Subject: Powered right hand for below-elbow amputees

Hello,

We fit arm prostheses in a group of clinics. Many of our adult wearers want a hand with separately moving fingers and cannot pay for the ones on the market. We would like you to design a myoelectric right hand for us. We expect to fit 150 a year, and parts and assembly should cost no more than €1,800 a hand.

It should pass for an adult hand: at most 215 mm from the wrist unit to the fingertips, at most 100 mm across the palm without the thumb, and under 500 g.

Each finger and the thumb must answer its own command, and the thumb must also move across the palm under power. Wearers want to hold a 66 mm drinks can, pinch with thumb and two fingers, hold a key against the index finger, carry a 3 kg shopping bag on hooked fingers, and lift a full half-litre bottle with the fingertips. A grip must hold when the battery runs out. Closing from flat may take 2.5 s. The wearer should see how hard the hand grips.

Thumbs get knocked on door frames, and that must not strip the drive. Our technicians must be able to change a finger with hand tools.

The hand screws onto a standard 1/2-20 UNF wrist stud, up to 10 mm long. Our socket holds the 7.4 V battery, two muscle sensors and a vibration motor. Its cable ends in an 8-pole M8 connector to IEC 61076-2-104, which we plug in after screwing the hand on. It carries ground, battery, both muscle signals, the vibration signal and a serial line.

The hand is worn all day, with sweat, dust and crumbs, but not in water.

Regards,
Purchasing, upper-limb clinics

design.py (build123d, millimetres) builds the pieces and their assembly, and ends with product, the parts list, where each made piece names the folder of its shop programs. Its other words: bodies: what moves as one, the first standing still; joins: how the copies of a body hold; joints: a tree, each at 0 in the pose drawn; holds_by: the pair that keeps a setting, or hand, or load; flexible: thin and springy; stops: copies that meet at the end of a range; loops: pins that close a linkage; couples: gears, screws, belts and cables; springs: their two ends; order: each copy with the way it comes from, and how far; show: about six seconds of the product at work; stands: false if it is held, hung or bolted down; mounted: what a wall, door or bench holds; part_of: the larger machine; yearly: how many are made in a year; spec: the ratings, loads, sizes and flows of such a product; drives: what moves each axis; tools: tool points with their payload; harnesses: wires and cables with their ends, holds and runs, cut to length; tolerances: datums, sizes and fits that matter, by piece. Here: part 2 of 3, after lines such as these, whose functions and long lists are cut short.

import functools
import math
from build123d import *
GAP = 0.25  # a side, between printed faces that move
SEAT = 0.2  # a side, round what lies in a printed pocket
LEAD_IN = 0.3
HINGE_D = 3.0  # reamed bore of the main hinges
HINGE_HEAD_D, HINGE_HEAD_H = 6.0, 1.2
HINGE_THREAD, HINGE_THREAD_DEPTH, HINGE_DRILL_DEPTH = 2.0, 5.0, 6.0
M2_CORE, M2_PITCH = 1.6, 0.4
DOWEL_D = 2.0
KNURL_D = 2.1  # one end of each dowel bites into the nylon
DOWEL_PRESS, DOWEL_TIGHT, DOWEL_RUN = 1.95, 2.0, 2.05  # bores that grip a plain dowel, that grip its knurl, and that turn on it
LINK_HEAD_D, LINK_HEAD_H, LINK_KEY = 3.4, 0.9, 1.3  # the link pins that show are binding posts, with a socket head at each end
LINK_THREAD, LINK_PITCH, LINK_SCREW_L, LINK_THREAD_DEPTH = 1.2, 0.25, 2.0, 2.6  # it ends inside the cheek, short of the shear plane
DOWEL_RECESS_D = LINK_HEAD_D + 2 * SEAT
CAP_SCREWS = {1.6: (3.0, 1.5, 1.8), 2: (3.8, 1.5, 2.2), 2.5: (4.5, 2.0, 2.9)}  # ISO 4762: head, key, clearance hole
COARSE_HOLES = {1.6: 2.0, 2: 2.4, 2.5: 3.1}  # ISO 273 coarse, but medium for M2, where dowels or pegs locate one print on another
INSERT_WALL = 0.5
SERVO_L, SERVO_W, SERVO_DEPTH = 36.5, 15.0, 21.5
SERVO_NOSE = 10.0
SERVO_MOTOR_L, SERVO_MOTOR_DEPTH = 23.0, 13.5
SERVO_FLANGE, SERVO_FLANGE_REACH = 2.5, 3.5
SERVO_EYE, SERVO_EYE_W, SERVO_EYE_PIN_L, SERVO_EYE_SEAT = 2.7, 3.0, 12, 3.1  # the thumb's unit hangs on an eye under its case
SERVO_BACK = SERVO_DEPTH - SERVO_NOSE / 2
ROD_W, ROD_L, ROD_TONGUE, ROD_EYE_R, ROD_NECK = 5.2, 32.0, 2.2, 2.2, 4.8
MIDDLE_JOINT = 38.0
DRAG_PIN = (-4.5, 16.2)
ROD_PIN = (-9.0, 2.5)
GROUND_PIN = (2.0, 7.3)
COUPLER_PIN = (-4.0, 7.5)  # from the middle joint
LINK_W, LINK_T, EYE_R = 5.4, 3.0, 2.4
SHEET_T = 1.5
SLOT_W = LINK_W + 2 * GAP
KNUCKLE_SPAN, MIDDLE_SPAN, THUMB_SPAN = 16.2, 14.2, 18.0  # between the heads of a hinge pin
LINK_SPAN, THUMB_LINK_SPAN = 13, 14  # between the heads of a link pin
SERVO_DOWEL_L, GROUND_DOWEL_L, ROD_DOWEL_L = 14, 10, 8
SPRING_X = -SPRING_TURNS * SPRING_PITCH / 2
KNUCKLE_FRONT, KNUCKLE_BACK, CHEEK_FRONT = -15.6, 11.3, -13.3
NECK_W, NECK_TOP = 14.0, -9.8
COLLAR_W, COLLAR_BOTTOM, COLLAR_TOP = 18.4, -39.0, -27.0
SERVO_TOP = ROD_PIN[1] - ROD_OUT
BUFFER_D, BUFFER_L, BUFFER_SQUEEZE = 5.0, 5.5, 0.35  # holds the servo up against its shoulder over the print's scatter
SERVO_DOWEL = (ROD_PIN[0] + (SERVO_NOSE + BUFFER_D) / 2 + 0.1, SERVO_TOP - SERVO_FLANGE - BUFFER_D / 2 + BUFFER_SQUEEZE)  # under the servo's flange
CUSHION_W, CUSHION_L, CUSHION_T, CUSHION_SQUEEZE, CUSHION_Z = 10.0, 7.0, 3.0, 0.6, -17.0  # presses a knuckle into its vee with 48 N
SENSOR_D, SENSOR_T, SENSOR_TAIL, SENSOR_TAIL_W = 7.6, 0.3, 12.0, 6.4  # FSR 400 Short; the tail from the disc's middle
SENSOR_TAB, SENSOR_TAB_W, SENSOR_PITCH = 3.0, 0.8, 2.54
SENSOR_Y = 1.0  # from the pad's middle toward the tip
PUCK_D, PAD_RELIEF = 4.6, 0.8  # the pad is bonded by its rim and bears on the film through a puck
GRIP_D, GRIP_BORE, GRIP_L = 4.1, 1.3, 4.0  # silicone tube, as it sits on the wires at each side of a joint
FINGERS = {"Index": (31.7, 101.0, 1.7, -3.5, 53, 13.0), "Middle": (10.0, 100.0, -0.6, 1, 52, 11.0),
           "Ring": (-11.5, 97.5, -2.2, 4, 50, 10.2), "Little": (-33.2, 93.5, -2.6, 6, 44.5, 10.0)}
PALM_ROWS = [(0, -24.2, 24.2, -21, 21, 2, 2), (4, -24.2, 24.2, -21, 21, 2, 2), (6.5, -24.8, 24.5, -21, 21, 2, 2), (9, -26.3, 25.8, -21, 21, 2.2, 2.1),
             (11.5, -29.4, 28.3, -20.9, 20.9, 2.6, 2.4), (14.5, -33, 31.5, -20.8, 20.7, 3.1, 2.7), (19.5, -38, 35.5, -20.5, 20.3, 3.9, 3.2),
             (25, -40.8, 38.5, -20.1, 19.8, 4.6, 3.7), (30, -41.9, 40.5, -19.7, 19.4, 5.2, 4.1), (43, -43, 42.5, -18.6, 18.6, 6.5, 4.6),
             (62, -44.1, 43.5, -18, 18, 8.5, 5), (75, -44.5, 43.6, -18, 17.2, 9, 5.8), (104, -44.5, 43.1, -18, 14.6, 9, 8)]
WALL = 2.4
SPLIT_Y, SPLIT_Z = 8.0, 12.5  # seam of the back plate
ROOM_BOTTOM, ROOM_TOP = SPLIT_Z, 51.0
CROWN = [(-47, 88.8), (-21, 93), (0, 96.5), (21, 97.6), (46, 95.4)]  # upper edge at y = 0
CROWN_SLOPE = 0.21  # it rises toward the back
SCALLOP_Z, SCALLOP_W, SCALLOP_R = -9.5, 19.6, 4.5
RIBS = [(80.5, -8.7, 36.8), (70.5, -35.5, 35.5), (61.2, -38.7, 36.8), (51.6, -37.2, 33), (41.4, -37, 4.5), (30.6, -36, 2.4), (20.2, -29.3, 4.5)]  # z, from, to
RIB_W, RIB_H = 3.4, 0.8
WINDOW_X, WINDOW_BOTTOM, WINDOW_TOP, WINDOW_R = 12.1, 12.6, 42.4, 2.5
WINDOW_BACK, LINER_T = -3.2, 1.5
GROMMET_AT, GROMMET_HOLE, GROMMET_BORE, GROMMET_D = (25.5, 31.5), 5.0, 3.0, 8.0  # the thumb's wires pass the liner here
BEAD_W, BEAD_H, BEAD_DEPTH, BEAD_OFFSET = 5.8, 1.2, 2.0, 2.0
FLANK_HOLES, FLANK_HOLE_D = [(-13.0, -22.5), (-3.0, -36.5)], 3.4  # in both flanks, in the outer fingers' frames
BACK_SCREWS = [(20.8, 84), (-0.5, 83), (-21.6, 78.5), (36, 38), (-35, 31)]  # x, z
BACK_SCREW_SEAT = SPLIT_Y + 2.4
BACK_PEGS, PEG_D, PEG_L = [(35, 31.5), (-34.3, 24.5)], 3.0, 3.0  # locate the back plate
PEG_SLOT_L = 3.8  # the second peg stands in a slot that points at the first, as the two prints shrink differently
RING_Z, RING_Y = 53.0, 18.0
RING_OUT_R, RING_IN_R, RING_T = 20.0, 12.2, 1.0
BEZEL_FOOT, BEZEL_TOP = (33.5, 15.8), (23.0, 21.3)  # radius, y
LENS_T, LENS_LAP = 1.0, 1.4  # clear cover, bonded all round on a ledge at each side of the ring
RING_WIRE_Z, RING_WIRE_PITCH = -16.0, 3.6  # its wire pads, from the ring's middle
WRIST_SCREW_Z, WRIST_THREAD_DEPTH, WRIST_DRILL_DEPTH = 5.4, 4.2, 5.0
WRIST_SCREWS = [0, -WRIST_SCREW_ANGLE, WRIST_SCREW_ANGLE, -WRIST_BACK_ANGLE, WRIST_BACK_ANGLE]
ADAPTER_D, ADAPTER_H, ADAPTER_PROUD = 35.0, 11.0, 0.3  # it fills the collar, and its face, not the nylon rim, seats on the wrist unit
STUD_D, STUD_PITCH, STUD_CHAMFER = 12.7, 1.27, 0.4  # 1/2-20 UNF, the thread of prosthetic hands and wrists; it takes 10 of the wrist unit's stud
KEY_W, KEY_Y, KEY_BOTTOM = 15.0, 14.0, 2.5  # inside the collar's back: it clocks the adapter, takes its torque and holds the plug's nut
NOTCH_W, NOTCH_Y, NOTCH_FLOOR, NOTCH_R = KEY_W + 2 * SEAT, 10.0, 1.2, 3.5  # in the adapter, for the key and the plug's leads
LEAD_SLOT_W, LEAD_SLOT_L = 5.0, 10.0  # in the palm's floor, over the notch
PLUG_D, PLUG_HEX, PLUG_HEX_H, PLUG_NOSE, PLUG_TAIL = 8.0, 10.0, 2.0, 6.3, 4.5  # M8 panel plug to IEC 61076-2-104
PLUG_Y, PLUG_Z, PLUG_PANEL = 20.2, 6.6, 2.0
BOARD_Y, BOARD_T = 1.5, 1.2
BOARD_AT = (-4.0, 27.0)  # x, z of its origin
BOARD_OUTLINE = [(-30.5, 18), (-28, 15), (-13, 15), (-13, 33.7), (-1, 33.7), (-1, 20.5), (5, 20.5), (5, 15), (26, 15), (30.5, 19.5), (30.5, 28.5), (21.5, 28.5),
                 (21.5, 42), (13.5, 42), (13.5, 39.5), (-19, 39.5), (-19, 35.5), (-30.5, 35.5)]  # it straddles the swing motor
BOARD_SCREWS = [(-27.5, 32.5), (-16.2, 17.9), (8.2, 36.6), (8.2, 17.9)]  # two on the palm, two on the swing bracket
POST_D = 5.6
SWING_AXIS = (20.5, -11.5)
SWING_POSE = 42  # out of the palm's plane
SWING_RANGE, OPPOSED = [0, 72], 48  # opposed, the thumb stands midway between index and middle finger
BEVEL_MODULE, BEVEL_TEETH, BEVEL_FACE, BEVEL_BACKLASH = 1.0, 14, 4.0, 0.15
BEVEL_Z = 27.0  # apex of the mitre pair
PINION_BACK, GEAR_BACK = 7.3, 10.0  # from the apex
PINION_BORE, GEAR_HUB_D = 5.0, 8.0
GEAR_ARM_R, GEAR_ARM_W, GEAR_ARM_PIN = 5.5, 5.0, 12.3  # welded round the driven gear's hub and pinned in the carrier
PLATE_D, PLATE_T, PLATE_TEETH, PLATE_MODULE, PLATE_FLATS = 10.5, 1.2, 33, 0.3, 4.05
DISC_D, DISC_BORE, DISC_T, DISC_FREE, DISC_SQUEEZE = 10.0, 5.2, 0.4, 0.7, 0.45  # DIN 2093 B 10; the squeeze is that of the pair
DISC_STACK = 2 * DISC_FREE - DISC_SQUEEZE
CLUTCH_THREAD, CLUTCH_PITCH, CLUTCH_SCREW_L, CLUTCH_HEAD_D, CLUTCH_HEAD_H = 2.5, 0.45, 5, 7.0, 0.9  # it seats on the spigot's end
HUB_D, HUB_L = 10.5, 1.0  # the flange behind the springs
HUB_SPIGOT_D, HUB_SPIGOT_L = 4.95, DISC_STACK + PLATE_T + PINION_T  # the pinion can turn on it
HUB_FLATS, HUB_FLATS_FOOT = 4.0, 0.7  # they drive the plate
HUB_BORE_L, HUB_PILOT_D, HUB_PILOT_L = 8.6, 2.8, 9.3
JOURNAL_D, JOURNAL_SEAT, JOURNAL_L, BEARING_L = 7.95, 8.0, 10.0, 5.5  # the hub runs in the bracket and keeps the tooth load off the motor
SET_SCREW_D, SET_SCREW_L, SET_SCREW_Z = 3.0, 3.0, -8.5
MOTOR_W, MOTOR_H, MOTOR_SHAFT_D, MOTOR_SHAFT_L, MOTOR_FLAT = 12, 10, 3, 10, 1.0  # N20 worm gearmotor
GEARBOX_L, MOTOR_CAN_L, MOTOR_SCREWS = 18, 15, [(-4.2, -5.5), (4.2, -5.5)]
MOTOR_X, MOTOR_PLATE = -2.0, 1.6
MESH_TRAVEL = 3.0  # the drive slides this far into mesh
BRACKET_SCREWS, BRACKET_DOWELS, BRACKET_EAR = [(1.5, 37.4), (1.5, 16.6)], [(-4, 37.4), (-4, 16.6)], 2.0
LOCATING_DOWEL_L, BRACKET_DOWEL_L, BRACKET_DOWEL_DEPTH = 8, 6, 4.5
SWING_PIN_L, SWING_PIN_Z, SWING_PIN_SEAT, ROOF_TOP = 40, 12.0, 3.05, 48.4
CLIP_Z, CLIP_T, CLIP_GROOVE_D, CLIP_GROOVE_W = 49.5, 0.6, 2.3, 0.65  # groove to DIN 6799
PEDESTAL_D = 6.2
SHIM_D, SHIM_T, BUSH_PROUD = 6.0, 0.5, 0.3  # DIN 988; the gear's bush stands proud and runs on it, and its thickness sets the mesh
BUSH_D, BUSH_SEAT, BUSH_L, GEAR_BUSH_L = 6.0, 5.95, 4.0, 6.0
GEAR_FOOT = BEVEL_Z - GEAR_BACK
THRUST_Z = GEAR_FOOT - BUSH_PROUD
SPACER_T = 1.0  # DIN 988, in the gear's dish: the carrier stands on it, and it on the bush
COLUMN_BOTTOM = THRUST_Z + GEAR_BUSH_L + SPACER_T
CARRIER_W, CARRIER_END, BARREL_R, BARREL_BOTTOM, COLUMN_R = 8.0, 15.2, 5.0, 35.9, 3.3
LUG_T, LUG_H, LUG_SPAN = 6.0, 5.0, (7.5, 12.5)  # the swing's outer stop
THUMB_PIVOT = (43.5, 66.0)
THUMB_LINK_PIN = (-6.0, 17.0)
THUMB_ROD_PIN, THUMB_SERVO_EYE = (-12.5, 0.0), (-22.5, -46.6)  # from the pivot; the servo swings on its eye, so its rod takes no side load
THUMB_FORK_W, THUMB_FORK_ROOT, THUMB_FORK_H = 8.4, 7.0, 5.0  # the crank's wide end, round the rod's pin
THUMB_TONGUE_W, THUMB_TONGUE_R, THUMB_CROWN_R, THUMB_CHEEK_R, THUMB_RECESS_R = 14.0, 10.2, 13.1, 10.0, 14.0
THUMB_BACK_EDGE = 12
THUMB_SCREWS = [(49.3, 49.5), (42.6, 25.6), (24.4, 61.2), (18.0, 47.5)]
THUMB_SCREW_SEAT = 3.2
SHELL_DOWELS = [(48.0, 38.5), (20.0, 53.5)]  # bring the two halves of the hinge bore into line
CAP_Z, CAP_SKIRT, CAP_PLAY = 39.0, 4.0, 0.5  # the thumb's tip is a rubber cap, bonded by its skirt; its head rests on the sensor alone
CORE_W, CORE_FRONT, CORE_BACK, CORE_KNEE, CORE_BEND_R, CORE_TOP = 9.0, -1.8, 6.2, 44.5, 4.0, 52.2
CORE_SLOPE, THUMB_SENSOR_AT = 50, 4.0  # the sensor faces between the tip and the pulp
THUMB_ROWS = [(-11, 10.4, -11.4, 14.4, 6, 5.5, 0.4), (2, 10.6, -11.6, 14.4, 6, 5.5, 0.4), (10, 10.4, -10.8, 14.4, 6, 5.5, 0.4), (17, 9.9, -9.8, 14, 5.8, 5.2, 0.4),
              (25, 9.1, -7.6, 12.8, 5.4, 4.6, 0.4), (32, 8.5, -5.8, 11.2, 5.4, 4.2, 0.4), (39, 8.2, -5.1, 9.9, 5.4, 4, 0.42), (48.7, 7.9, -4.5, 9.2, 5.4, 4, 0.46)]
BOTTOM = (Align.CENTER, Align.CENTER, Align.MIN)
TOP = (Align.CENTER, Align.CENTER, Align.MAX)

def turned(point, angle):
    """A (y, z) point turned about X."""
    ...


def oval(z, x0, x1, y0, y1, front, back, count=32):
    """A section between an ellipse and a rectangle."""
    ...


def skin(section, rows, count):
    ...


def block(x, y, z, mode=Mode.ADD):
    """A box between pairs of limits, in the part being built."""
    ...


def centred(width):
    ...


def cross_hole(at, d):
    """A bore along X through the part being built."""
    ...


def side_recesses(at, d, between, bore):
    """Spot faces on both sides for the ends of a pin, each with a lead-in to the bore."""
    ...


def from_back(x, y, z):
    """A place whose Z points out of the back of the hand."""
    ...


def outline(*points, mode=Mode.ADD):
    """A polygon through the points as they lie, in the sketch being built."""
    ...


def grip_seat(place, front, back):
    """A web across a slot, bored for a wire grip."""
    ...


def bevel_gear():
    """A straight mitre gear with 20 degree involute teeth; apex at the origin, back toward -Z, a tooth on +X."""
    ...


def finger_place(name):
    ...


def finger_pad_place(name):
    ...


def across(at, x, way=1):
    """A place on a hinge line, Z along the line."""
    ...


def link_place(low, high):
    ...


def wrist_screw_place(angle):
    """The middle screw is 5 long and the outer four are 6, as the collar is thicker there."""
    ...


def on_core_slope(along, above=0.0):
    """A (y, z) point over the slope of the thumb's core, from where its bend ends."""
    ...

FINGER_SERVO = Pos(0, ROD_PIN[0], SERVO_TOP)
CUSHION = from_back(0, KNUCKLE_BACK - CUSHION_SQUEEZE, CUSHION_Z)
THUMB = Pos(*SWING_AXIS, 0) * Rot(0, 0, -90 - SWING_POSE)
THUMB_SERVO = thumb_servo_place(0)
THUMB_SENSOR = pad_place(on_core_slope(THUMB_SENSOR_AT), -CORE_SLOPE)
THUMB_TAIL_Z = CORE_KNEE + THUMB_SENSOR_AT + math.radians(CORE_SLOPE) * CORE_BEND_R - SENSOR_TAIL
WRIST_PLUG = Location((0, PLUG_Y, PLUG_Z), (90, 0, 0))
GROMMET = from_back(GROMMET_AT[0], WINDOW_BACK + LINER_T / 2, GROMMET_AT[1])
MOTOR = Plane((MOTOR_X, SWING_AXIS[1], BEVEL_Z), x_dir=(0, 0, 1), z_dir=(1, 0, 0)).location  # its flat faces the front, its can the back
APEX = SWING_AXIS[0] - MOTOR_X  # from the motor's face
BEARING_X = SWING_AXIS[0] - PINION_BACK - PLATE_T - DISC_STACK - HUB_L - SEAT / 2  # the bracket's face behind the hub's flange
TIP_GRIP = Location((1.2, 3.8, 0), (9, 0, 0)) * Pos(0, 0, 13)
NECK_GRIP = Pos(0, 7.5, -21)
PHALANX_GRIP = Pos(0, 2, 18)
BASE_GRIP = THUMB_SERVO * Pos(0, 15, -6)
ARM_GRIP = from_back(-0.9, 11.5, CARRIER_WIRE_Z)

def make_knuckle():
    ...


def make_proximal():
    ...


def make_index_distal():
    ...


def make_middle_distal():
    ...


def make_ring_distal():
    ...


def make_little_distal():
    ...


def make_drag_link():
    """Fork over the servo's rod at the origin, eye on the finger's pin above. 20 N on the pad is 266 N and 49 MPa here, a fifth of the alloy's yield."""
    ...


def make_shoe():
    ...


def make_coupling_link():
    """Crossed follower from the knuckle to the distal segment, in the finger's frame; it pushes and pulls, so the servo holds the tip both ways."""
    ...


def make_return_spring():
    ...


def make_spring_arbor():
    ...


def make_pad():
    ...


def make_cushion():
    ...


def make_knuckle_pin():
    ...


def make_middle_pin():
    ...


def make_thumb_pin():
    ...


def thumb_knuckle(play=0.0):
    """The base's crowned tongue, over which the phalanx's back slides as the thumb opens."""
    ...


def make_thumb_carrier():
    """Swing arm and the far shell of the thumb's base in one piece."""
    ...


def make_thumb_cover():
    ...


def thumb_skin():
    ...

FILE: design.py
def thumb_core(play, bottom):
    """The phalanx's end inside the cap: the sensor lies on its slope, and the tail runs round the bend and down its front."""
    front, back, top = CORE_FRONT - play, CORE_BACK + play, CORE_TOP + play
    with BuildPart() as core:
        with BuildSketch(Plane.YZ):
            with BuildLine():
                RadiusArc((front, CORE_KNEE), on_core_slope(0, play), CORE_BEND_R + play)
                Polyline(on_core_slope(0, play), on_core_slope(15, play), (15, bottom), (front, bottom), (front, CORE_KNEE))
            make_face()
            outline((front - 1, bottom), (back, bottom), (back, top - 1), (back - 1, top), (front - 1, top), mode=Mode.INTERSECT)
        extrude(amount=CORE_W / 2 + play, both=True)
    return core.part


def make_thumb_phalanx():
    hollow = [(z, 2.6 - half, half - 2.6, y0 + 3, y1 - 2.2, 2.5, 2.3) for z, half, y0, y1, *_ in [(21.5, 9.4, -7, 13.2), THUMB_ROWS[5], (CAP_Z - 2.5, *THUMB_ROWS[6][1:])]]
    link_top = THUMB_LINK_PIN[1] + EYE_R + 0.4
    with BuildPart() as phalanx:
        add(thumb_skin())
        with BuildSketch(Plane.YZ):  # side view: round cheeks; the back edge leaves room to open
            Circle(THUMB_CHEEK_R)
            outline((-8.6, -5), (0, 0), turned((18, 0), THUMB_BACK_EDGE), (18, CAP_Z), (-14, CAP_Z), (-14, 4))
        extrude(amount=14, both=True, mode=Mode.INTERSECT)
        add(thumb_core(0, CAP_Z))
        with BuildSketch(Plane.YZ):  # fork over the base's tongue
            outline((-16, -12), (18, -12), (18, 0), (0, 0), (0, 10.8), (-16, 15.5))
        extrude(amount=THUMB_TONGUE_W / 2 + GAP, both=True, mode=Mode.SUBTRACT)
        add(thumb_knuckle(GAP), mode=Mode.SUBTRACT)
        with BuildSketch(Plane.YZ):  # slot for the link and the sensor wires
            outline((-16, 0), (5, 0), (5, 24), (-2, 24), (-2, link_top), (-16, link_top))
        extrude(amount=SLOT_W / 2, both=True, mode=Mode.SUBTRACT)
        add(skin(functools.partial(oval, count=12), hollow, 7), mode=Mode.SUBTRACT)
        block(centred(SENSOR_TAIL_W + 3 * SEAT), (CORE_FRONT - 1.5, CORE_FRONT), (CAP_Z - 6, CAP_Z), Mode.SUBTRACT)  # the sensor's tabs
        grip_seat(PHALANX_GRIP, -3.2, 3.5)
        cross_hole((0, 0), HINGE_D)
        side_recesses((0, 0), HINGE_HEAD_D + 2 * SEAT, THUMB_SPAN, HINGE_D)
        cross_hole(THUMB_LINK_PIN, DOWEL_TIGHT)
        side_recesses(THUMB_LINK_PIN, DOWEL_RECESS_D, THUMB_LINK_SPAN, DOWEL_TIGHT)
    return phalanx.part


def make_thumb_cap():
    """Rubber over the tip, the pulp and both flanks; a puck inside bears on the sensor."""
    with BuildPart() as cap:
        add(thumb_skin())
        split(bisect_by=Plane.XY.offset(CAP_Z), keep=Keep.TOP)
        add(thumb_core(CAP_PLAY, CAP_Z + CAP_SKIRT), mode=Mode.SUBTRACT)
        block(centred(CORE_W + 0.1), (CORE_FRONT - CAP_PLAY, CORE_BACK + 0.05), (CAP_Z, CAP_Z + CAP_SKIRT), Mode.SUBTRACT)
        with Locations(THUMB_SENSOR * Pos(0, 0, SENSOR_T)):
            Cone(PUCK_D / 2, PUCK_D / 2 + CAP_PLAY, CAP_PLAY, align=BOTTOM)
    return cap.part


def make_thumb_link():
    """Bell crank: the hinge pin and the phalanx's link pin hold it, and its fork takes the servo's rod. 50 N on the pad is 200 N and 20 MPa on the fork's pin."""
    rod, waist = THUMB_ROD_PIN[0], (-THUMB_FORK_ROOT, 0.5 - EYE_R)  # the waist clears the rod's shoulder when the thumb is open
    with BuildPart() as link:
        with BuildSketch(Plane.YZ):
            SlotCenterPoint(Vector(THUMB_LINK_PIN) / 2, THUMB_LINK_PIN, 2 * EYE_R)
            outline((0, -EYE_R), THUMB_LINK_PIN, (THUMB_LINK_PIN[0] - 2, THUMB_LINK_PIN[1]), (rod + 2, 0), waist)
            Circle(HINGE_D / 2 + 1.8)
        extrude(amount=LINK_W / 2, both=True)
        with BuildSketch(Plane.YZ):
            with Locations(THUMB_ROD_PIN):
                Circle(EYE_R)
            outline((rod, -EYE_R), waist, (-THUMB_FORK_ROOT, THUMB_FORK_H), (rod + 2.2, THUMB_FORK_H), (rod - 1.5, 1.8))
        extrude(amount=THUMB_FORK_W / 2, both=True)
        with BuildSketch(Plane.YZ):
            with Locations(THUMB_ROD_PIN):
                Circle(ROD_EYE_R + GAP)
                outline((-4, 6), (2.2, 6), (2.2, 2), (6, -3), (-4, -3))
        extrude(amount=ROD_TONGUE / 2 + SEAT, both=True, mode=Mode.SUBTRACT)
        cross_hole((0, 0), HINGE_D)
        cross_hole(THUMB_LINK_PIN, DOWEL_PRESS)
        cross_hole(THUMB_ROD_PIN, DOWEL_PRESS)
    return link.part


def make_gear_arm():
    with BuildPart() as arm:
        with BuildSketch():
            Circle(GEAR_ARM_R)
            SlotCenterPoint((0, GEAR_ARM_PIN / 2), (0, GEAR_ARM_PIN), GEAR_ARM_W)
            fillet(vertices().filter_by_position(Axis.Y, 1, GEAR_ARM_R), 3)
            Circle(GEAR_HUB_D / 2 + 0.05, mode=Mode.SUBTRACT)
            with Locations((0, GEAR_ARM_PIN)):
                Circle(DOWEL_RUN / 2, mode=Mode.SUBTRACT)
        extrude(amount=SHEET_T)
    return arm.part


def make_pinion_hub():
    """Spigot for the clutch and the pinion above z = 0; flange and journal below."""
    with BuildPart() as hub:
        Cylinder(HUB_D / 2, HUB_L, align=TOP)
        Cylinder(HUB_SPIGOT_D / 2, HUB_SPIGOT_L, align=BOTTOM)
        Cylinder(JOURNAL_D / 2, HUB_L + JOURNAL_L, align=TOP)
        rims = hub.edges().sort_by(Axis.Z)
        chamfer([rims[0], rims[-1]], LEAD_IN)
        for side in (1, -1):
            block((side * HUB_FLATS / 2, side * HUB_D), centred(HUB_D), (HUB_FLATS_FOOT, HUB_SPIGOT_L), Mode.SUBTRACT)
        Hole(CLUTCH_THREAD / 2)
        with Locations((0, 0, -HUB_L - JOURNAL_L)):
            Cylinder(MOTOR_SHAFT_D / 2, HUB_BORE_L, align=BOTTOM, mode=Mode.SUBTRACT)
            Cylinder(HUB_PILOT_D / 2, HUB_PILOT_L, align=BOTTOM, mode=Mode.SUBTRACT)
        with Locations(from_back(0, 0, SET_SCREW_Z)):
            Cylinder(SET_SCREW_D / 2, HUB_D, align=BOTTOM, mode=Mode.SUBTRACT)
    return hub.part


def make_clutch_plate():
    """Serrated friction plate behind the pinion; it slides on the flats of the hub."""
    with BuildPart() as plate:
        with BuildSketch():
            Circle(PLATE_D / 2)
            with PolarLocations(PLATE_D / 2, PLATE_TEETH, start_angle=180 / PLATE_TEETH):
                depth = 2.25 * PLATE_MODULE
                flank = [(0.1, 0.44), (-PLATE_MODULE, math.pi * PLATE_MODULE / 4), (-depth, 0.15)]
                Polygon(*flank, *[(x, -y) for x, y in flank[::-1]], align=None, mode=Mode.SUBTRACT)
        extrude(amount=PLATE_T)
        with BuildSketch():
            Circle(PINION_BORE / 2)
            Rectangle(PLATE_FLATS, PLATE_D, mode=Mode.INTERSECT)
        extrude(amount=PLATE_T, mode=Mode.SUBTRACT)
    return plate.part


def make_swing_pin():
    """A sliding fit in the palm: with its clip off it drops out, and the thumb comes away."""
    with BuildPart() as pin:
        Cylinder(HINGE_D / 2, SWING_PIN_L, align=BOTTOM)
        chamfer(pin.edges().filter_by(GeomType.CIRCLE), LEAD_IN)
        with BuildSketch(Plane.XY.offset(CLIP_Z - SWING_PIN_Z)):
            Circle(HINGE_D)
            Circle(CLIP_GROOVE_D / 2, mode=Mode.SUBTRACT)
        extrude(amount=CLIP_GROOVE_W, mode=Mode.SUBTRACT)
    return pin.part

def make_swing_bracket():
    """Motor plate, bearing of the pinion's hub, and the dark liner that shuts the gear window off from the electronics; in the hand's frame."""
    y, low, high, back = SWING_AXIS[1], ROOM_BOTTOM + 0.9, WINDOW_TOP - GAP, WINDOW_BACK + LINER_T
    front = y - MOTOR_W / 2 + SEAT
    with BuildPart() as bracket:
        block((BEARING_X, 32), (WINDOW_BACK, back), (low, high))
        block((BEARING_X - BEARING_L, BEARING_X), (y, back), (low, high))
        block((BEARING_X - WALL, BEARING_X), (front, y), (low, high))
        add(palm_room(GAP), mode=Mode.INTERSECT)
        with Locations(across((y, BEVEL_Z), BEARING_X)):
            Cylinder(y - front, BEARING_L, align=TOP)
        block((MOTOR_X, MOTOR_X + MOTOR_PLATE), (front, back), (BEVEL_Z - MOTOR_W / 2, BEVEL_Z + MOTOR_W / 2))
        block((MOTOR_X, MOTOR_X + MOTOR_PLATE), (y, back), (BEVEL_Z - 8, BEVEL_Z + 8))
        for side, (x, z), (dowel_x, _) in zip((1, -1), BRACKET_SCREWS, BRACKET_DOWELS):  # an ear and its rib at each side of the gearbox
            flank = BEVEL_Z + side * (MOTOR_W / 2 + SEAT)
            block((dowel_x - 2.6, BEARING_X), (y, y + BRACKET_EAR), (flank, z + side * 3))
            block((dowel_x - 2.6, BEARING_X), (y, back), (flank, BEVEL_Z + side * 8))
            with Locations(from_back(x, y, z)):
                Cylinder(COARSE_HOLES[2] / 2, 10, mode=Mode.SUBTRACT)
            with Locations(from_back(dowel_x, y, z)):
                Cylinder(DOWEL_TIGHT / 2, 10, mode=Mode.SUBTRACT)
        with Locations(*[from_back(x, BOARD_Y, z) for x, z in BOARD_SCREWS[2:]]):
            Cylinder(POST_D / 2, 6, align=TOP)
            Cylinder(1 + INSERT_WALL, 5, align=TOP, mode=Mode.SUBTRACT)
        with Locations(MOTOR):
            Cylinder(2.1, 10, mode=Mode.SUBTRACT)
            with Locations(*[(*at, MOTOR_PLATE) for at in MOTOR_SCREWS]):
                screw_seat(1.6, MOTOR_PLATE)
        with Locations(across((y, BEVEL_Z), BEARING_X)):
            Cylinder(JOURNAL_SEAT / 2, BEARING_L, align=TOP, mode=Mode.SUBTRACT)
        with Locations(GROMMET):
            Cylinder(GROMMET_HOLE / 2, LINER_T, mode=Mode.SUBTRACT)
    return bracket.part


# ================================================================ Palm
def screw_seat(d, through=8, coarse=False):
    """Counterbore above the current places and clearance hole below them, for a cap screw."""
    head, _, medium = CAP_SCREWS[d]
    hole = COARSE_HOLES[d] if coarse else medium
    Cylinder(head / 2 + max(SEAT, (hole - d) / 2), 12, align=BOTTOM, mode=Mode.SUBTRACT)
    Cylinder(hole / 2, through, align=TOP, mode=Mode.SUBTRACT)


def palm_rows(offset):
    """The palm's sections, moved out square to its flanks."""
    rows = []
    for a, row, b in zip(PALM_ROWS[:1] + PALM_ROWS, PALM_ROWS, PALM_ROWS[1:] + PALM_ROWS[-1:]):
        rows.append((row[0], *(row[i] + (-1) ** i * offset * math.hypot(1, (b[i] - a[i]) / (b[0] - a[0])) for i in (1, 2, 3, 4)), *row[5:]))
    return rows


@functools.cache
def palm_skin():
    return skin(oval, PALM_ROWS, 36)


@functools.cache
def palm_room(less=0.0):
    with BuildPart() as room:
        add(skin(oval, palm_rows(-WALL - less)[4:11], 14))
        block((-50, 50), (-30, 30), (ROOM_BOTTOM, ROOM_TOP), Mode.INTERSECT)
    return room.part


def above_crown(y):
    """What lies above the palm's upper edge at that depth."""
    with BuildSketch(Plane((0, y, y * CROWN_SLOPE), x_dir=(1, 0, 0), z_dir=(0, -1, 0))) as above:
        with BuildLine():
            Spline(*CROWN)
            Polyline(CROWN[-1], (CROWN[-1][0], 120), (CROWN[0][0], 120), CROWN[0])
        make_face()
    return above.sketch


@functools.cache
def hand_body():
    """Palm and back plate as one solid, under the arched upper edge."""
    with BuildPart() as body:
        add(palm_skin())
        extrude(above_crown(-25), amount=52, dir=(0, 1, CROWN_SLOPE), mode=Mode.SUBTRACT)
        fillet(body.faces().sort_by(Axis.Z)[-1].edges(), 0.8)
    return body.part


def cradle(back):
    """The room for one finger module, from its front to the given back. The knuckle bears on the two slopes only."""
    floor = KNUCKLE_FRONT - SEAT
    with BuildPart() as room:
        for width, z0, z1, front in ((NECK_W, COLLAR_TOP, SCALLOP_Z + 1, 2.6), (COLLAR_W, COLLAR_BOTTOM - SEAT / 2, COLLAR_TOP + SEAT / 2, 4.4),
                                     (SCALLOP_W - 2 * SEAT, SCALLOP_Z, 12, 4.2), (SERVO_W + 0.2, SERVO_TOP - SERVO_L - GAP, COLLAR_BOTTOM, 3.4)):
            with BuildSketch(Plane.XY.offset(z0)):
                with Locations((0, (floor + back) / 2)):
                    Rectangle(width + 2 * SEAT, back - floor)
                chamfer(vertices().group_by(Axis.Y)[0], front + 2 * SEAT)
                fillet(vertices().group_by(Axis.Y)[-1], 3 if z0 == SCALLOP_Z else 1.5)
            extrude(amount=z1 - z0)
        with BuildSketch(Plane.XZ):  # scallop under the closing finger
            with Locations((0, SCALLOP_Z)):
                RectangleRounded(SCALLOP_W, 24, SCALLOP_R, align=(Align.CENTER, Align.MIN))
        extrude(amount=22)
        with BuildSketch(Plane.YZ):  # relief for the drag link
            outline((-16.6, SCALLOP_Z + 0.1), (-14, SCALLOP_Z + 0.1), (-14, SCALLOP_Z - 8))
        extrude(amount=SLOT_W / 2, both=True)
    return room.part


def grip_ribs():
    with BuildPart() as ribs:
        with BuildSketch(Plane.XZ.offset(8)):
            for z, x0, x1 in RIBS:
                with Locations(((x0 + x1) / 2, z)):
                    SlotOverall(x1 - x0, RIB_W)
        extrude(amount=15)
        add(Pos(0, -RIB_H, 0) * palm_skin(), mode=Mode.INTERSECT)
        fillet([e for f in ribs.faces().filter_by(GeomType.BSPLINE) for e in f.edges()], 0.4)
    return ribs.part


def window_bead():
    """A rounded rib round the window, lofted along the skin; its ends run out in the flank."""
    left, low, high, r = WINDOW_X - BEAD_OFFSET, WINDOW_BOTTOM - BEAD_OFFSET, WINDOW_TOP + BEAD_OFFSET, WINDOW_R + BEAD_OFFSET
    corner = lambda z, angles: [(left + r - r * math.cos(math.radians(a)), z + r * math.sin(math.radians(a))) for a in angles]
    front_view = [*[(x, high) for x in (41.8, 39.5, 35, 30, 25, 20, 17)], *corner(high - r, (90, 60, 30, 0)),
                  *[(left, z) for z in (37.5, 34, 27.5, 21, 17.5)], *corner(low + r, (0, -30, -60, -90)), *[(x, low) for x in (17, 20, 23, 25.5, 26.8)]]
    path = Edge.make_spline([palm_skin().find_intersection_points(Axis((x, -40, z), (0, 1, 0)))[0][0] for x, z in front_view])
    face, count, sections = palm_skin().faces().sort_by(SortBy.AREA)[-1], 40, []
    for k in range(count + 1):
        point = path @ (k / count)
        out = face.normal_at(point)
        side = out.cross(path % (k / count)).normalized() * BEAD_W / 2
        foot = point + out * (BEAD_H - BEAD_DEPTH - 0.1 * max(4 - min(k, (count - k) / 2.5), 0) ** 2)
        crest = foot + out * BEAD_DEPTH * 4 / 3
        sections.append(Wire([Edge.make_bezier(foot - side, crest - side * 0.85, crest + side * 0.85, foot + side), Edge.make_line(foot + side, foot - side)]))
    return Solid.make_loft(sections)


def side_blocks(y):
    """Leaves a block on each flank of the room being built, for a back screw and a peg."""
    for px, pz in BACK_SCREWS[3:]:
        block((px - math.copysign(3.6, px), 2 * px), y, (pz - 9.5, pz + 3.6), Mode.SUBTRACT)


def make_palm():
    x, y = SWING_AXIS
    with BuildPart() as palm:
        add(hand_body())
        add(grip_ribs())
        add(window_bead())
        block((-50, 50), (SPLIT_Y, 30), (SPLIT_Z, 120), Mode.SUBTRACT)
        with BuildPart(mode=Mode.SUBTRACT):  # the room in the heel, less what stands in it
            add(palm_room())
            block((WINDOW_X - 4, 50), (-25, WINDOW_BACK + LINER_T), (WINDOW_TOP, ROOF_TOP), Mode.SUBTRACT)  # roof of the window
            with Locations(*[from_back(px, BOARD_Y, pz) for px, pz in BOARD_SCREWS[:2]]):
                Cylinder(POST_D / 2, 25, align=TOP, mode=Mode.SUBTRACT)
            with BuildSketch(Plane.XZ.offset(-y)):  # seats of the swing bracket
                for screw, dowel in zip(BRACKET_SCREWS, BRACKET_DOWELS):
                    SlotCenterPoint((Vector(screw) + Vector(dowel)) / 2, screw, POST_D)
            extrude(amount=12, mode=Mode.SUBTRACT)
            side_blocks((-25, SPLIT_Y + 1))
            block((32.4, 50), (-25, WINDOW_BACK + LINER_T), (0, WINDOW_TOP + 1), Mode.SUBTRACT)
        with BuildSketch(Plane.XZ.offset(-WINDOW_BACK)):
            with Locations((WINDOW_X, WINDOW_BOTTOM)):
                RectangleRounded(60, WINDOW_TOP - WINDOW_BOTTOM, WINDOW_R, align=(Align.MIN, Align.MIN))
        extrude(amount=25, mode=Mode.SUBTRACT)
        with BuildPart(mode=Mode.SUBTRACT):  # the webs between the fingers stay level with the front edge
            extrude(above_crown(-16), amount=-32)
            block((FINGERS["Little"][0], FINGERS["Index"][0]), (-20, 20), (80, 110), Mode.INTERSECT)
        for name in FINGERS:
            add(finger_place(name) * cradle(20), mode=Mode.SUBTRACT)
        with Locations(*[finger_place(name) * across(at, 5 * side, side) for name, side in (("Index", 1), ("Little", -1)) for at in FLANK_HOLES]):
            Cylinder(FLANK_HOLE_D / 2, 12, align=BOTTOM, mode=Mode.SUBTRACT)
        block((x - PINION_BACK - MESH_TRAVEL - SEAT, x), (y - 7.9, y), (BEVEL_Z - 8, BEVEL_Z + 8), Mode.SUBTRACT)  # the pinion's way into mesh
        with Locations((x, y, WINDOW_BOTTOM - 0.5)):  # pedestal and upper bearing of the swing pin
            Cylinder(PEDESTAL_D / 2, THRUST_Z - SHIM_T - WINDOW_BOTTOM + 0.5, align=BOTTOM)
        with Locations((x, y, WINDOW_TOP)):
            Cylinder(3.6, ROOF_TOP - WINDOW_TOP, align=BOTTOM)
        with Locations(THUMB):  # the arm rests on this lug in a key grip
            block((-CARRIER_W / 2 - LUG_T, -(CARRIER_W + SEAT) / 2), LUG_SPAN, (WINDOW_TOP - LUG_H, WINDOW_TOP + 0.5))
        with Locations(THUMB * Rot(0, 0, -SWING_RANGE[1])):  # and on this land of the window's edge at the other end
            block((0, CARRIER_W / 2), (LUG_SPAN[0], CARRIER_END), (WINDOW_BOTTOM + 0.5, WINDOW_TOP), Mode.SUBTRACT)
        with Locations((x, y, SWING_PIN_Z)):
            Cylinder(SWING_PIN_SEAT / 2, SWING_PIN_L + 2, align=BOTTOM, mode=Mode.SUBTRACT)
        with Locations((x, y, ROOF_TOP - 0.5)):
            Cylinder(1.8, 60, align=BOTTOM, mode=Mode.SUBTRACT)  # the pin drops in between two fingers
        block((x - 4, x + 4), (y - 1.5, y + 1.5), (ROOM_TOP - 0.5, 63), Mode.SUBTRACT)  # open where its walls would be too thin to print
        block((MOTOR_X - MOTOR_H - MESH_TRAVEL - SEAT, x), (y - MOTOR_W / 2 - SEAT, y), (BEVEL_Z - MOTOR_W / 2 - SEAT, BEVEL_Z + MOTOR_W / 2 + SEAT), Mode.SUBTRACT)
        with BuildSketch(Plane.XZ):  # the rim, and the seat of the wrist adapter
            r = ADAPTER_D / 2 + SEAT / 2
            outline((0, -1), (30, -1), (30, ADAPTER_PROUD), (r + 0.5, ADAPTER_PROUD), (r, ADAPTER_PROUD + 0.5), (r, ADAPTER_H), (0, ADAPTER_H))
        revolve(axis=Axis.Z, mode=Mode.SUBTRACT)
        with BuildSketch(Plane.XZ.offset(-KEY_Y)):  # the adapter's key
            with Locations((0, KEY_BOTTOM)):
                Rectangle(KEY_W, ADAPTER_H - KEY_BOTTOM, align=(Align.CENTER, Align.MIN))
            chamfer(vertices().group_by(Axis.Y)[0], 0.5)
        extrude(amount=KEY_Y - r - 0.5)
        with Locations(WRIST_PLUG):  # the plug's flat and hole
            block(centred(KEY_W), (-PLUG_Z, ROOM_BOTTOM - PLUG_Z), (-2, 0), Mode.SUBTRACT)
            Cylinder(PLUG_D / 2 + 0.1, PLUG_TAIL, align=BOTTOM, mode=Mode.SUBTRACT)
        extrude(WRIST_PLUG * key_socket(PLUG_HEX + SEAT, PLUG_PANEL), amount=PLUG_TAIL, mode=Mode.SUBTRACT)  # holds the plug's nut
        with BuildSketch(Plane.XY.offset(PLUG_Z)):  # way up for the plug's leads
            with Locations((0, NOTCH_Y + LEAD_SLOT_W / 2)):
                RectangleRounded(LEAD_SLOT_L, LEAD_SLOT_W, 2)
        extrude(amount=ROOM_BOTTOM - PLUG_Z, mode=Mode.SUBTRACT)
        with Locations(*[from_back(px, y, pz) for px, pz in BRACKET_DOWELS]):
            Cylinder(DOWEL_RUN / 2, BRACKET_DOWEL_DEPTH, align=TOP, mode=Mode.SUBTRACT)
        with BuildSketch(Plane.XZ.offset(-SPLIT_Y)):  # a hole and a slot for the back plate's pegs
            (x0, z0), (x1, z1) = BACK_PEGS
            with Locations((x0, z0)):
                Circle((PEG_D + SEAT) / 2)
            with Locations((x1, z1)):
                SlotOverall(PEG_SLOT_L, PEG_D + SEAT, rotation=math.degrees(math.atan2(z0 - z1, x0 - x1)))
        extrude(amount=PEG_L + 0.5, mode=Mode.SUBTRACT)
        with Locations(*[wrist_screw_place(angle) for angle in WRIST_SCREWS]):
            screw_seat(2, 4)
        for places, top, d in ((BACK_SCREWS, SPLIT_Y, 2.5), (BRACKET_SCREWS, y, 2), (BOARD_SCREWS[:2], BOARD_Y, 2)):
            with Locations(*[from_back(px, top, pz) for px, pz in places]):
                Cylinder(d / 2 + INSERT_WALL, 5, align=TOP, mode=Mode.SUBTRACT)
    return palm.part


def make_back_plate():
    ring = lambda y: Plane(from_back(0, y, RING_Z))
    with BuildPart() as plate:
        add(hand_body())
        block((-50, 50), (SPLIT_Y, 30), (SPLIT_Z + SEAT, 120), Mode.INTERSECT)
        for r, y in (BEZEL_FOOT, BEZEL_TOP):
            with BuildSketch(ring(y)):
                RegularPolygon(r, 6)
                fillet(vertices(), 2)
        loft()
        for y, more in ((RING_Y, GAP), (BEZEL_TOP[1] - LENS_T, LENS_LAP + SEAT)):  # groove for the ring, ledges for its lens
            with BuildSketch(ring(y)):
                RegularPolygon(RING_OUT_R + more, 6)
                RegularPolygon(RING_IN_R - more, 6, mode=Mode.SUBTRACT)
            extrude(amount=5, mode=Mode.SUBTRACT)
        for r, y in ((5.5, BEZEL_TOP[1] - 1.6), (9.6, BEZEL_TOP[1] + 0.1)):  # dish in the middle boss
            with BuildSketch(ring(y)):
                RegularPolygon(r, 6)
                fillet(vertices(), r / 4)
        loft(mode=Mode.SUBTRACT)
        with BuildPart(mode=Mode.SUBTRACT):
            add(palm_room())
            side_blocks((0, 25))
        with Locations(MOTOR):  # the end of the swing motor
            block(centred(MOTOR_W - 2), (MOTOR_W / 2 - GEARBOX_L - MOTOR_CAN_L - 1.6, 0), (-MOTOR_H, 0), Mode.SUBTRACT)
        with Locations(*[from_back(px, SPLIT_Y, pz) for px, pz in BACK_PEGS]):
            Cylinder(PEG_D / 2, PEG_L, align=TOP)
        chamfer(plate.edges().group_by(Axis.Y)[0], 0.5)
        block(centred(12), (10, RING_Y), (RING_Z + RING_WIRE_Z - 2, RING_Z + RING_WIRE_Z + 3), Mode.SUBTRACT)  # the ring's wires
        for name in FINGERS:
            add(finger_place(name) * cradle(KNUCKLE_BACK + GAP), mode=Mode.SUBTRACT)
            with Locations(finger_place(name) * CUSHION):
                Box(CUSHION_W + 1.2, CUSHION_L + 1.2, CUSHION_T, align=BOTTOM, mode=Mode.SUBTRACT)
        with Locations(*[from_back(px, BACK_SCREW_SEAT, pz) for px, pz in BACK_SCREWS]):
            screw_seat(2.5, coarse=True)
    return plate.part


def make_lens():
    with BuildPart() as lens:
        with BuildSketch():
            RegularPolygon(RING_OUT_R + LENS_LAP, 6)
            RegularPolygon(RING_IN_R - LENS_LAP, 6, mode=Mode.SUBTRACT)
            fillet(vertices(), 0.5)
        extrude(amount=LENS_T)
    return lens.part


def make_wrist_adapter():
    r, bore = ADAPTER_D / 2, STUD_D / 2
    with BuildPart() as adapter:
        with BuildSketch(Plane.XZ):
            outline((bore, STUD_CHAMFER), (bore + STUD_CHAMFER, 0), (r - LEAD_IN, 0), (r, LEAD_IN), (r, ADAPTER_H - 0.5), (r - 0.5, ADAPTER_H), (bore, ADAPTER_H))
        revolve(axis=Axis.Z)
        with BuildSketch(Plane.XY.offset(NOTCH_FLOOR)):
            with Locations((0, NOTCH_Y)):
                RectangleRounded(NOTCH_W, r, NOTCH_R, align=(Align.CENTER, Align.MIN))
        extrude(amount=ADAPTER_H, mode=Mode.SUBTRACT)
        with Locations(*[Rot(0, 0, angle) * Location((0, -r, WRIST_SCREW_Z), (90, 0, 0)) for angle in WRIST_SCREWS]):
            Cylinder(1, WRIST_THREAD_DEPTH, align=TOP, mode=Mode.SUBTRACT)  # M2
            Cylinder(M2_CORE / 2, WRIST_DRILL_DEPTH, align=TOP, mode=Mode.SUBTRACT)
    return adapter.part


def digit_nets(k):
    """A digit's plug: three pins for its servo, whose return runs through a shunt, and two for its force sensor."""
    return [f"RETURN{k}", f"SERVO{k}", f"PWM{k}", "+5V", f"FORCE{k}"]


def on_board(x, z):
    """A place in the hand, in the control board's own plane."""
    return x - BOARD_AT[0], BOARD_AT[1] - z


def make_control_board():
    with BuildPart() as board:
        with BuildSketch():
            outline(*[on_board(*p) for p in BOARD_OUTLINE])
            fillet(vertices(), 1)
            with Locations(*[on_board(*p) for p in BOARD_SCREWS]):
                Circle(CAP_SCREWS[2][2] / 2, mode=Mode.SUBTRACT)
        extrude(amount=BOARD_T)
    return board.part


def make_led_ring():
    with BuildPart() as board:
        with BuildSketch():
            RegularPolygon(RING_OUT_R, 6)
            RegularPolygon(RING_IN_R, 6, mode=Mode.SUBTRACT)
            fillet(vertices(), 1)
        extrude(amount=RING_T)
    return board.part


# ================================================================ Bought parts
def key_socket(across_flats, z):
    with BuildSketch(Plane.XY.offset(z)) as socket:
        RegularPolygon(across_flats / 2, 6, major_radius=False)
    return socket.sketch


def make_cap_screw(d, length):
    head, key, _ = CAP_SCREWS[d]
    with BuildPart() as screw:
        Cylinder(head / 2, d, align=BOTTOM)
        chamfer(screw.edges().sort_by(Axis.Z)[-1], d / 10)
        Cylinder(d / 2, length, align=TOP)
        extrude(key_socket(key, d), amount=-0.55 * d, mode=Mode.SUBTRACT)
    return screw.part


def make_wafer_screw(d, length, head_d, head_h, key):
    with BuildPart() as screw:
        Cylinder(head_d / 2, head_h, align=BOTTOM)
        chamfer(screw.edges().sort_by(Axis.Z)[-1], LEAD_IN)
        Cylinder(d / 2, length, align=TOP)
        extrude(key_socket(key, head_h), amount=LEAD_IN - head_h, mode=Mode.SUBTRACT)
    return screw.part


def make_link_pin(span):
    """Binding post: the head stands on z = 0, the far end is tapped."""
    with BuildPart() as pin:
        add(make_wafer_screw(DOWEL_D, span, LINK_HEAD_D, LINK_HEAD_H, LINK_KEY))
        chamfer(pin.edges().sort_by(Axis.Z)[0], 0.15)
        with Locations((0, 0, -span)):
            Cylinder(LINK_THREAD / 2, LINK_THREAD_DEPTH, align=BOTTOM, mode=Mode.SUBTRACT)
    return pin.part


def make_disc_spring():
    """As it is squeezed, with its outer edge on z = 0."""
    cone = DISC_STACK / 2 - DISC_T
    with BuildPart() as disc:
        with BuildSketch(Plane.XZ):
            outline((DISC_D / 2, 0), (DISC_D / 2, DISC_T), (DISC_BORE / 2, cone + DISC_T), (DISC_BORE / 2, cone))
        revolve(axis=Axis.Z)
    return disc.part


def make_set_screw():
    with BuildPart() as screw:
        Cylinder(SET_SCREW_D / 2, SET_SCREW_L, align=TOP)
        chamfer(screw.edges().sort_by(Axis.Z)[0], 0.35)
        extrude(key_socket(1.5, 0), amount=-1.2, mode=Mode.SUBTRACT)
    return screw.part


def make_insert(d, length):
    with BuildPart() as insert:
        Cylinder(d / 2 + INSERT_WALL, length, align=TOP)
        Hole(d / 2)
    return insert.part


def make_dowel(length):
    with BuildPart() as dowel:
        Cylinder(DOWEL_D / 2, length, align=BOTTOM)
        with Locations((0, 0, length)):
            Cylinder(KNURL_D / 2, length / 5, align=TOP)
        rims = dowel.edges().filter_by(GeomType.CIRCLE).sort_by(Axis.Z)
        chamfer([rims[0], rims[-1]], 0.2)
    return dowel.part


def make_swing_clip():
    """DIN 6799, open toward +X."""
    with BuildPart() as clip:
        with BuildSketch():
            Circle(3)
            Circle(CLIP_GROOVE_D / 2, mode=Mode.SUBTRACT)
            Polygon((0.6, -0.97), (3, -1.15), (3, 1.15), (0.6, 0.97), align=None, mode=Mode.SUBTRACT)
        extrude(amount=CLIP_T)
    return clip.part


def make_plain_pin(d, length):
    """A dowel pin, or a disc magnet."""
    with BuildPart() as pin:
        Cylinder(d / 2, length, align=BOTTOM)
        chamfer(pin.edges().filter_by(GeomType.CIRCLE), 0.2)
    return pin.part


def make_bevel_pinion():
    with BuildPart() as pinion:
        add(bevel_gear())
        split(bisect_by=Plane.XY.offset(-PINION_BACK), keep=Keep.TOP)
        Cylinder(PINION_BORE / 2, 20, mode=Mode.SUBTRACT)
    return pinion.part


def make_bevel_gear():
    with BuildPart() as gear:
        add(bevel_gear())
        split(bisect_by=Plane.XY.offset(SHEET_T - GEAR_BACK), keep=Keep.TOP)
        with Locations((0, 0, -GEAR_BACK)):
            Cylinder(GEAR_HUB_D / 2, SHEET_T, align=BOTTOM)
        Cylinder(BUSH_D / 2 - 0.01, 30, mode=Mode.SUBTRACT)
    return gear.part


def make_bush(length):
    with BuildPart() as bush:
        Cylinder(BUSH_D / 2, length, align=BOTTOM)
        Hole(HINGE_D / 2 + 0.02)
        chamfer(bush.edges().filter_by(GeomType.CIRCLE), 0.2)
    return bush.part


def make_tube(d, bore, length):
    with BuildPart() as tube:
        Cylinder(d / 2, length)
        Hole(bore / 2)
    return tube.part


def make_grommet():
    with BuildPart() as grommet:
        with Locations((0, 0, -LINER_T), (0, 0, LINER_T)):
            Cylinder(GROMMET_D / 2, LINER_T)
        Cylinder(GROMMET_HOLE / 2, LINER_T)
        Hole(GROMMET_BORE / 2)
    return grommet.part


def make_servo_case(eye=False):
    with BuildPart() as case:
        with BuildSketch():  # guide of the rod, round the lead screw
            RectangleRounded(SERVO_NOSE, SERVO_NOSE, 2)
        extrude(amount=-SERVO_L)
        with BuildSketch(Plane.XY.offset(-SERVO_L)):  # motor, gears and amplifier
            with Locations((0, SERVO_BACK - SERVO_MOTOR_DEPTH / 2)):
                RectangleRounded(SERVO_W, SERVO_MOTOR_DEPTH, 0.8)
        extrude(amount=SERVO_MOTOR_L)
        block(centred(SERVO_NOSE), (0, SERVO_NOSE / 2 + SERVO_FLANGE_REACH), (-SERVO_FLANGE, 0))  # mounting flange
        Box(ROD_W + 0.1, ROD_W + 0.1, ROD_L - 2.4, align=TOP, mode=Mode.SUBTRACT)
        if eye:
            with BuildSketch(Plane.YZ):
                SlotCenterPoint((0, -SERVO_L), (0, -SERVO_L - SERVO_EYE), 2 * SERVO_EYE)
            extrude(amount=SERVO_EYE_W / 2, both=True)
            cross_hole((0, -SERVO_L - SERVO_EYE), HINGE_D + 0.05)
    return case.part


def make_servo_rod():
    """Origin in its eye."""
    with BuildPart() as rod:
        with BuildSketch(Plane.XY.offset(-ROD_L)):
            RectangleRounded(ROD_W, ROD_W, 1.2)
        extrude(amount=ROD_L - ROD_NECK)
        with BuildSketch(Plane.YZ):
            SlotCenterPoint((0, -3), (0, 0), 2 * ROD_EYE_R)
        extrude(amount=ROD_TONGUE / 2, both=True)
        cross_hole((0, 0), DOWEL_RUN)
    return rod.part


def make_swing_motor():
    """Output shaft along Z from the gearbox's face; the motor stands square to it, toward -Y."""
    end = MOTOR_W / 2 - GEARBOX_L
    with BuildPart() as motor:
        block(centred(MOTOR_W), (end, MOTOR_W / 2), (-MOTOR_H, 0))
        fillet(motor.edges().filter_by(Axis.Z).group_by(Axis.Y)[-1], 1)
        Cylinder(2, 0.8, align=BOTTOM)
        Cylinder(MOTOR_SHAFT_D / 2 + 0.03, 2 * MOTOR_H - 2, mode=Mode.SUBTRACT)
        with Locations(*MOTOR_SCREWS):
            Cylinder(0.8, 2, align=TOP, mode=Mode.SUBTRACT)
        with BuildSketch(Plane.XZ.offset(-end)):  # can
            with Locations((0, -MOTOR_H / 2)):
                Circle(MOTOR_W / 2)
                Rectangle(MOTOR_W + 1, MOTOR_H, mode=Mode.INTERSECT)
        extrude(amount=MOTOR_CAN_L)
        with Locations(from_back(0, end - MOTOR_CAN_L, -MOTOR_H / 2)):
            Cylinder(2.5, 1.1, align=TOP)
    return motor.part


def make_swing_shaft():
    with BuildPart() as shaft:
        with Locations((0, 0, MOTOR_SHAFT_L)):
            Cylinder(MOTOR_SHAFT_D / 2, MOTOR_SHAFT_L + MOTOR_H - 1.1, align=TOP)
        block((-2, 2), (MOTOR_FLAT, 2), (1, MOTOR_SHAFT_L), Mode.SUBTRACT)
    return shaft.part


def make_force_sensor():
    """Film disc on z = 0, its tail and solder tabs toward -Y."""
    with BuildPart() as sensor:
        Cylinder(SENSOR_D / 2, SENSOR_T, align=BOTTOM)
        block(centred(SENSOR_TAIL_W), (-SENSOR_TAIL, 0), (0, SENSOR_T))
        with GridLocations(SENSOR_PITCH, 0, 2, 1):
            block(centred(SENSOR_TAB_W), (-SENSOR_TAIL - SENSOR_TAB, -SENSOR_TAIL), (0, SENSOR_T))
    return sensor.part


def make_thumb_sensor():
    """The same sensor as it lies on the thumb's core, in the phalanx's frame."""
    with BuildPart() as sensor:
        with BuildSketch(Plane.YZ):
            with BuildLine():
                for above in (0, SENSOR_T):
                    RadiusArc((CORE_FRONT - above, CORE_KNEE), on_core_slope(0, above), CORE_BEND_R + above)
                Polyline(on_core_slope(0), on_core_slope(THUMB_SENSOR_AT), on_core_slope(THUMB_SENSOR_AT, SENSOR_T), on_core_slope(0, SENSOR_T))
                Polyline((CORE_FRONT, CORE_KNEE), (CORE_FRONT, THUMB_TAIL_Z), (CORE_FRONT - SENSOR_T, THUMB_TAIL_Z), (CORE_FRONT - SENSOR_T, CORE_KNEE))
            make_face()
        extrude(amount=SENSOR_TAIL_W / 2, both=True)
        with Locations(THUMB_SENSOR):
            Cylinder(SENSOR_D / 2, SENSOR_T, align=BOTTOM)
        with GridLocations(SENSOR_PITCH, 0, 2, 1):
            block(centred(SENSOR_TAB_W), (CORE_FRONT - SENSOR_T, CORE_FRONT), (THUMB_TAIL_Z - SENSOR_TAB, THUMB_TAIL_Z))
    return sensor.part


def make_wrist_plug():
    """Its hexagon seats on z = 0; coupling thread and eight pins below, fixing thread above."""
    with BuildPart() as plug:
        extrude(key_socket(PLUG_HEX, 0), amount=-PLUG_HEX_H)
        Cylinder(PLUG_D / 2, PLUG_TAIL, align=BOTTOM)
        Cylinder(PLUG_D / 2, PLUG_HEX_H + PLUG_NOSE, align=TOP)
        with Locations((0, 0, -PLUG_HEX_H)):
            Cylinder(2.9, PLUG_NOSE, align=TOP, mode=Mode.SUBTRACT)
            with Locations((0, 0), *[turned((1.8, 0), 360 * k / 7) for k in range(7)]):
                Cylinder(0.3, PLUG_NOSE - 1.5, align=TOP)
    return plug.part

def make_plug_nut():
    with BuildPart() as nut:
        extrude(key_socket(PLUG_HEX, 0), amount=PLUG_HEX_H)
        Hole(PLUG_D / 2)
    return nut.part


# ================================================================ Assembly
ROOTS = [finger_place(name) for name in FINGERS]
MIDDLES = [root * Pos(0, 0, MIDDLE_JOINT) for root in ROOTS]
PHALANX = THUMB * Pos(0, *THUMB_PIVOT)
PADS = [middle * finger_pad_place(name) for middle, name in zip(MIDDLES, FINGERS)]
SERVOS = [root * FINGER_SERVO for root in ROOTS] + [THUMB * THUMB_SERVO]
RODS = [root * Pos(0, *ROD_PIN) for root in ROOTS] + [PHALANX * Pos(0, *THUMB_ROD_PIN) * Rot(THUMB_SERVO.orientation.X, 0, 0)]
HINGES = [(root, KNUCKLE_SPAN) for root in ROOTS] + [(middle, MIDDLE_SPAN) for middle in MIDDLES] + [(PHALANX, THUMB_SPAN)]
GRIPS = [*[middle * TIP_GRIP for middle in MIDDLES], PHALANX * PHALANX_GRIP, *[root * NECK_GRIP for root in ROOTS], THUMB * BASE_GRIP, THUMB * ARM_GRIP]
LINK_PINS = [*[(root, DRAG_PIN, LINK_SPAN) for root in ROOTS], *[(middle, COUPLER_PIN, LINK_SPAN) for middle in MIDDLES], (PHALANX, THUMB_LINK_PIN, THUMB_LINK_SPAN)]
HUB = MOTOR * Pos(0, 0, APEX - PINION_BACK - PLATE_T - DISC_STACK)

if __name__ == "__main__":
    knuckle, proximal, drag, coupler, spring = make_knuckle(), make_proximal(), make_drag_link(), make_coupling_link(), make_return_spring()
    pad, sensor, case, rod, wire_grip = make_pad(), make_force_sensor(), make_servo_case(), make_servo_rod(), make_tube(GRIP_D, GRIP_BORE, GRIP_L)
    knuckle_pin, middle_pin, link_pin, rod_dowel = make_knuckle_pin(), make_middle_pin(), make_link_pin(LINK_SPAN), make_plain_pin(DOWEL_D, ROD_DOWEL_L)
    hinge_screw = make_wafer_screw(HINGE_THREAD, 4, HINGE_HEAD_D, HINGE_HEAD_H, LINK_KEY)
    link_screw, disc_spring = make_wafer_screw(LINK_THREAD, LINK_SCREW_L, LINK_HEAD_D, LINK_HEAD_H, LINK_KEY), make_disc_spring()
    shoe, arbor, cushion, buffer = make_shoe(), make_spring_arbor(), make_cushion(), make_tube(BUFFER_D, DOWEL_D, BUFFER_L)
    servo_dowel, ground_dowel, locating_dowel, bracket_dowel = (make_dowel(length) for length in (SERVO_DOWEL_L, GROUND_DOWEL_L, LOCATING_DOWEL_L, BRACKET_DOWEL_L))
    back_screw, long_screw, short_screw, thumb_screw, motor_screw = (make_cap_screw(*size) for size in ((2.5, 6), (2, 6), (2, 5), (1.6, 6), (1.6, 3)))
    back_insert, insert, thumb_insert = make_insert(2.5, 4), make_insert(2, 4), make_insert(1.6, 3)
    assembly = Compound(children=[
        Location() * make_palm(),  # Palm-1
        Location() * make_back_plate(),  # Back plate-1
        *[root * knuckle for root in ROOTS],  # Knuckle
        *[root * proximal for root in ROOTS],  # Proximal segment
        MIDDLES[0] * make_index_distal(),  # Index distal segment-1
        MIDDLES[1] * make_middle_distal(),  # Middle distal segment-1
        MIDDLES[2] * make_ring_distal(),  # Ring distal segment-1
        MIDDLES[3] * make_little_distal(),  # Little distal segment-1
        *[root * link_place(ROD_PIN, DRAG_PIN) * drag for root in ROOTS],  # Drag link
        *[root * coupler for root in ROOTS],  # Coupling link
        *[middle * Pos(SPRING_X, 0, 0) * spring for middle in MIDDLES],  # Return spring
        *[middle * across((0, 0), 0) * arbor for middle in MIDDLES],  # Spring arbor
        *[place * pad for place in PADS],  # Pad
        *[place * Pos(0, SENSOR_Y) * sensor for place in PADS],  # Force sensor
        *[place * wire_grip for place in GRIPS],  # Wire grip
        *[place * case for place in SERVOS[:4]],  # Finger servo
        *[place * rod for place in RODS[:4]],  # Finger servo rod
        *[root * across((0, 0), KNUCKLE_SPAN / 2) * knuckle_pin for root in ROOTS],  # Knuckle pin
        *[middle * across((0, 0), MIDDLE_SPAN / 2) * middle_pin for middle in MIDDLES],  # Middle pin
        *[place * across((0, 0), -grip / 2, -1) * hinge_screw for place, grip in HINGES],  # Hinge screw
        *[root * across(DRAG_PIN, LINK_SPAN / 2) * link_pin for root in ROOTS],  # Drag dowel
        *[middle * across(COUPLER_PIN, LINK_SPAN / 2) * link_pin for middle in MIDDLES],  # Coupling dowel
        *[place * across(pin, -span / 2, -1) * link_screw for place, pin, span in LINK_PINS],  # Link screw
        *[root * across(SERVO_DOWEL, -SERVO_DOWEL_L / 2) * servo_dowel for root in ROOTS],  # Servo dowel
        *[root * across(GROUND_PIN, -GROUND_DOWEL_L / 2) * ground_dowel for root in ROOTS],  # Ground dowel
        *[place * across((0, 0), -ROD_DOWEL_L / 2) * rod_dowel for place in RODS[:4]],  # Rod dowel
        *[place * across((0, 0), side * ROD_DOWEL_L / 2, -side) * shoe for place in RODS[:4] for side in (1, -1)],  # Shoe
        *[root * across(SERVO_DOWEL, 0) * buffer for root in ROOTS],  # Servo buffer
        *[root * CUSHION * cushion for root in ROOTS],  # Knuckle cushion
        THUMB * make_thumb_carrier(),  # Thumb carrier-1
        THUMB * make_thumb_cover(),  # Thumb cover-1
        PHALANX * make_thumb_phalanx(),  # Thumb phalanx-1
        PHALANX * make_thumb_cap(),  # Thumb pad-1
        PHALANX * make_thumb_sensor(),  # Thumb force sensor-1
        PHALANX * make_thumb_link(),  # Thumb link-1
        SERVOS[4] * make_servo_case(eye=True),  # Thumb servo-1
        PHALANX * across(THUMB_SERVO_EYE, -SERVO_EYE_PIN_L / 2) * make_plain_pin(HINGE_D, SERVO_EYE_PIN_L),  # Thumb servo pin-1
        RODS[4] * rod,  # Thumb servo rod-1
        PHALANX * across((0, 0), THUMB_SPAN / 2) * make_thumb_pin(),  # Thumb pin-1
        PHALANX * across(THUMB_LINK_PIN, THUMB_LINK_SPAN / 2) * make_link_pin(THUMB_LINK_SPAN),  # Thumb dowel-1
        RODS[4] * across((0, 0), -ROD_DOWEL_L / 2) * rod_dowel,  # Thumb rod dowel-1
        *[THUMB * across(at, 0) * thumb_insert for at in THUMB_SCREWS],  # Thumb insert
        *[THUMB * across(at, THUMB_SCREW_SEAT) * thumb_screw for at in THUMB_SCREWS],  # Thumb screw
        *[THUMB * across(at, LOCATING_DOWEL_L / 2, -1) * locating_dowel for at in SHELL_DOWELS],  # Shell dowel
        THUMB * Pos(0, 0, WINDOW_TOP - GAP - BUSH_L) * make_bush(BUSH_L),  # Swing bush-1
        THUMB * Pos(0, 0, THRUST_Z) * make_bush(GEAR_BUSH_L),  # Gear bush-1
        Pos(*SWING_AXIS, THRUST_Z - SHIM_T / 2) * make_tube(SHIM_D, SWING_PIN_SEAT, SHIM_T),  # Thrust washer-1
        THUMB * Pos(0, 0, COLUMN_BOTTOM - SPACER_T / 2) * make_tube(SHIM_D, SWING_PIN_SEAT, SPACER_T),  # Spacer ring-1
        THUMB * Pos(0, 0, BEVEL_Z) * Rot(0, 0, SWING_POSE - 90 + 180 / BEVEL_TEETH) * make_bevel_gear(),  # Bevel gear-1
        THUMB * Pos(0, 0, GEAR_FOOT) * make_gear_arm(),  # Gear arm-1
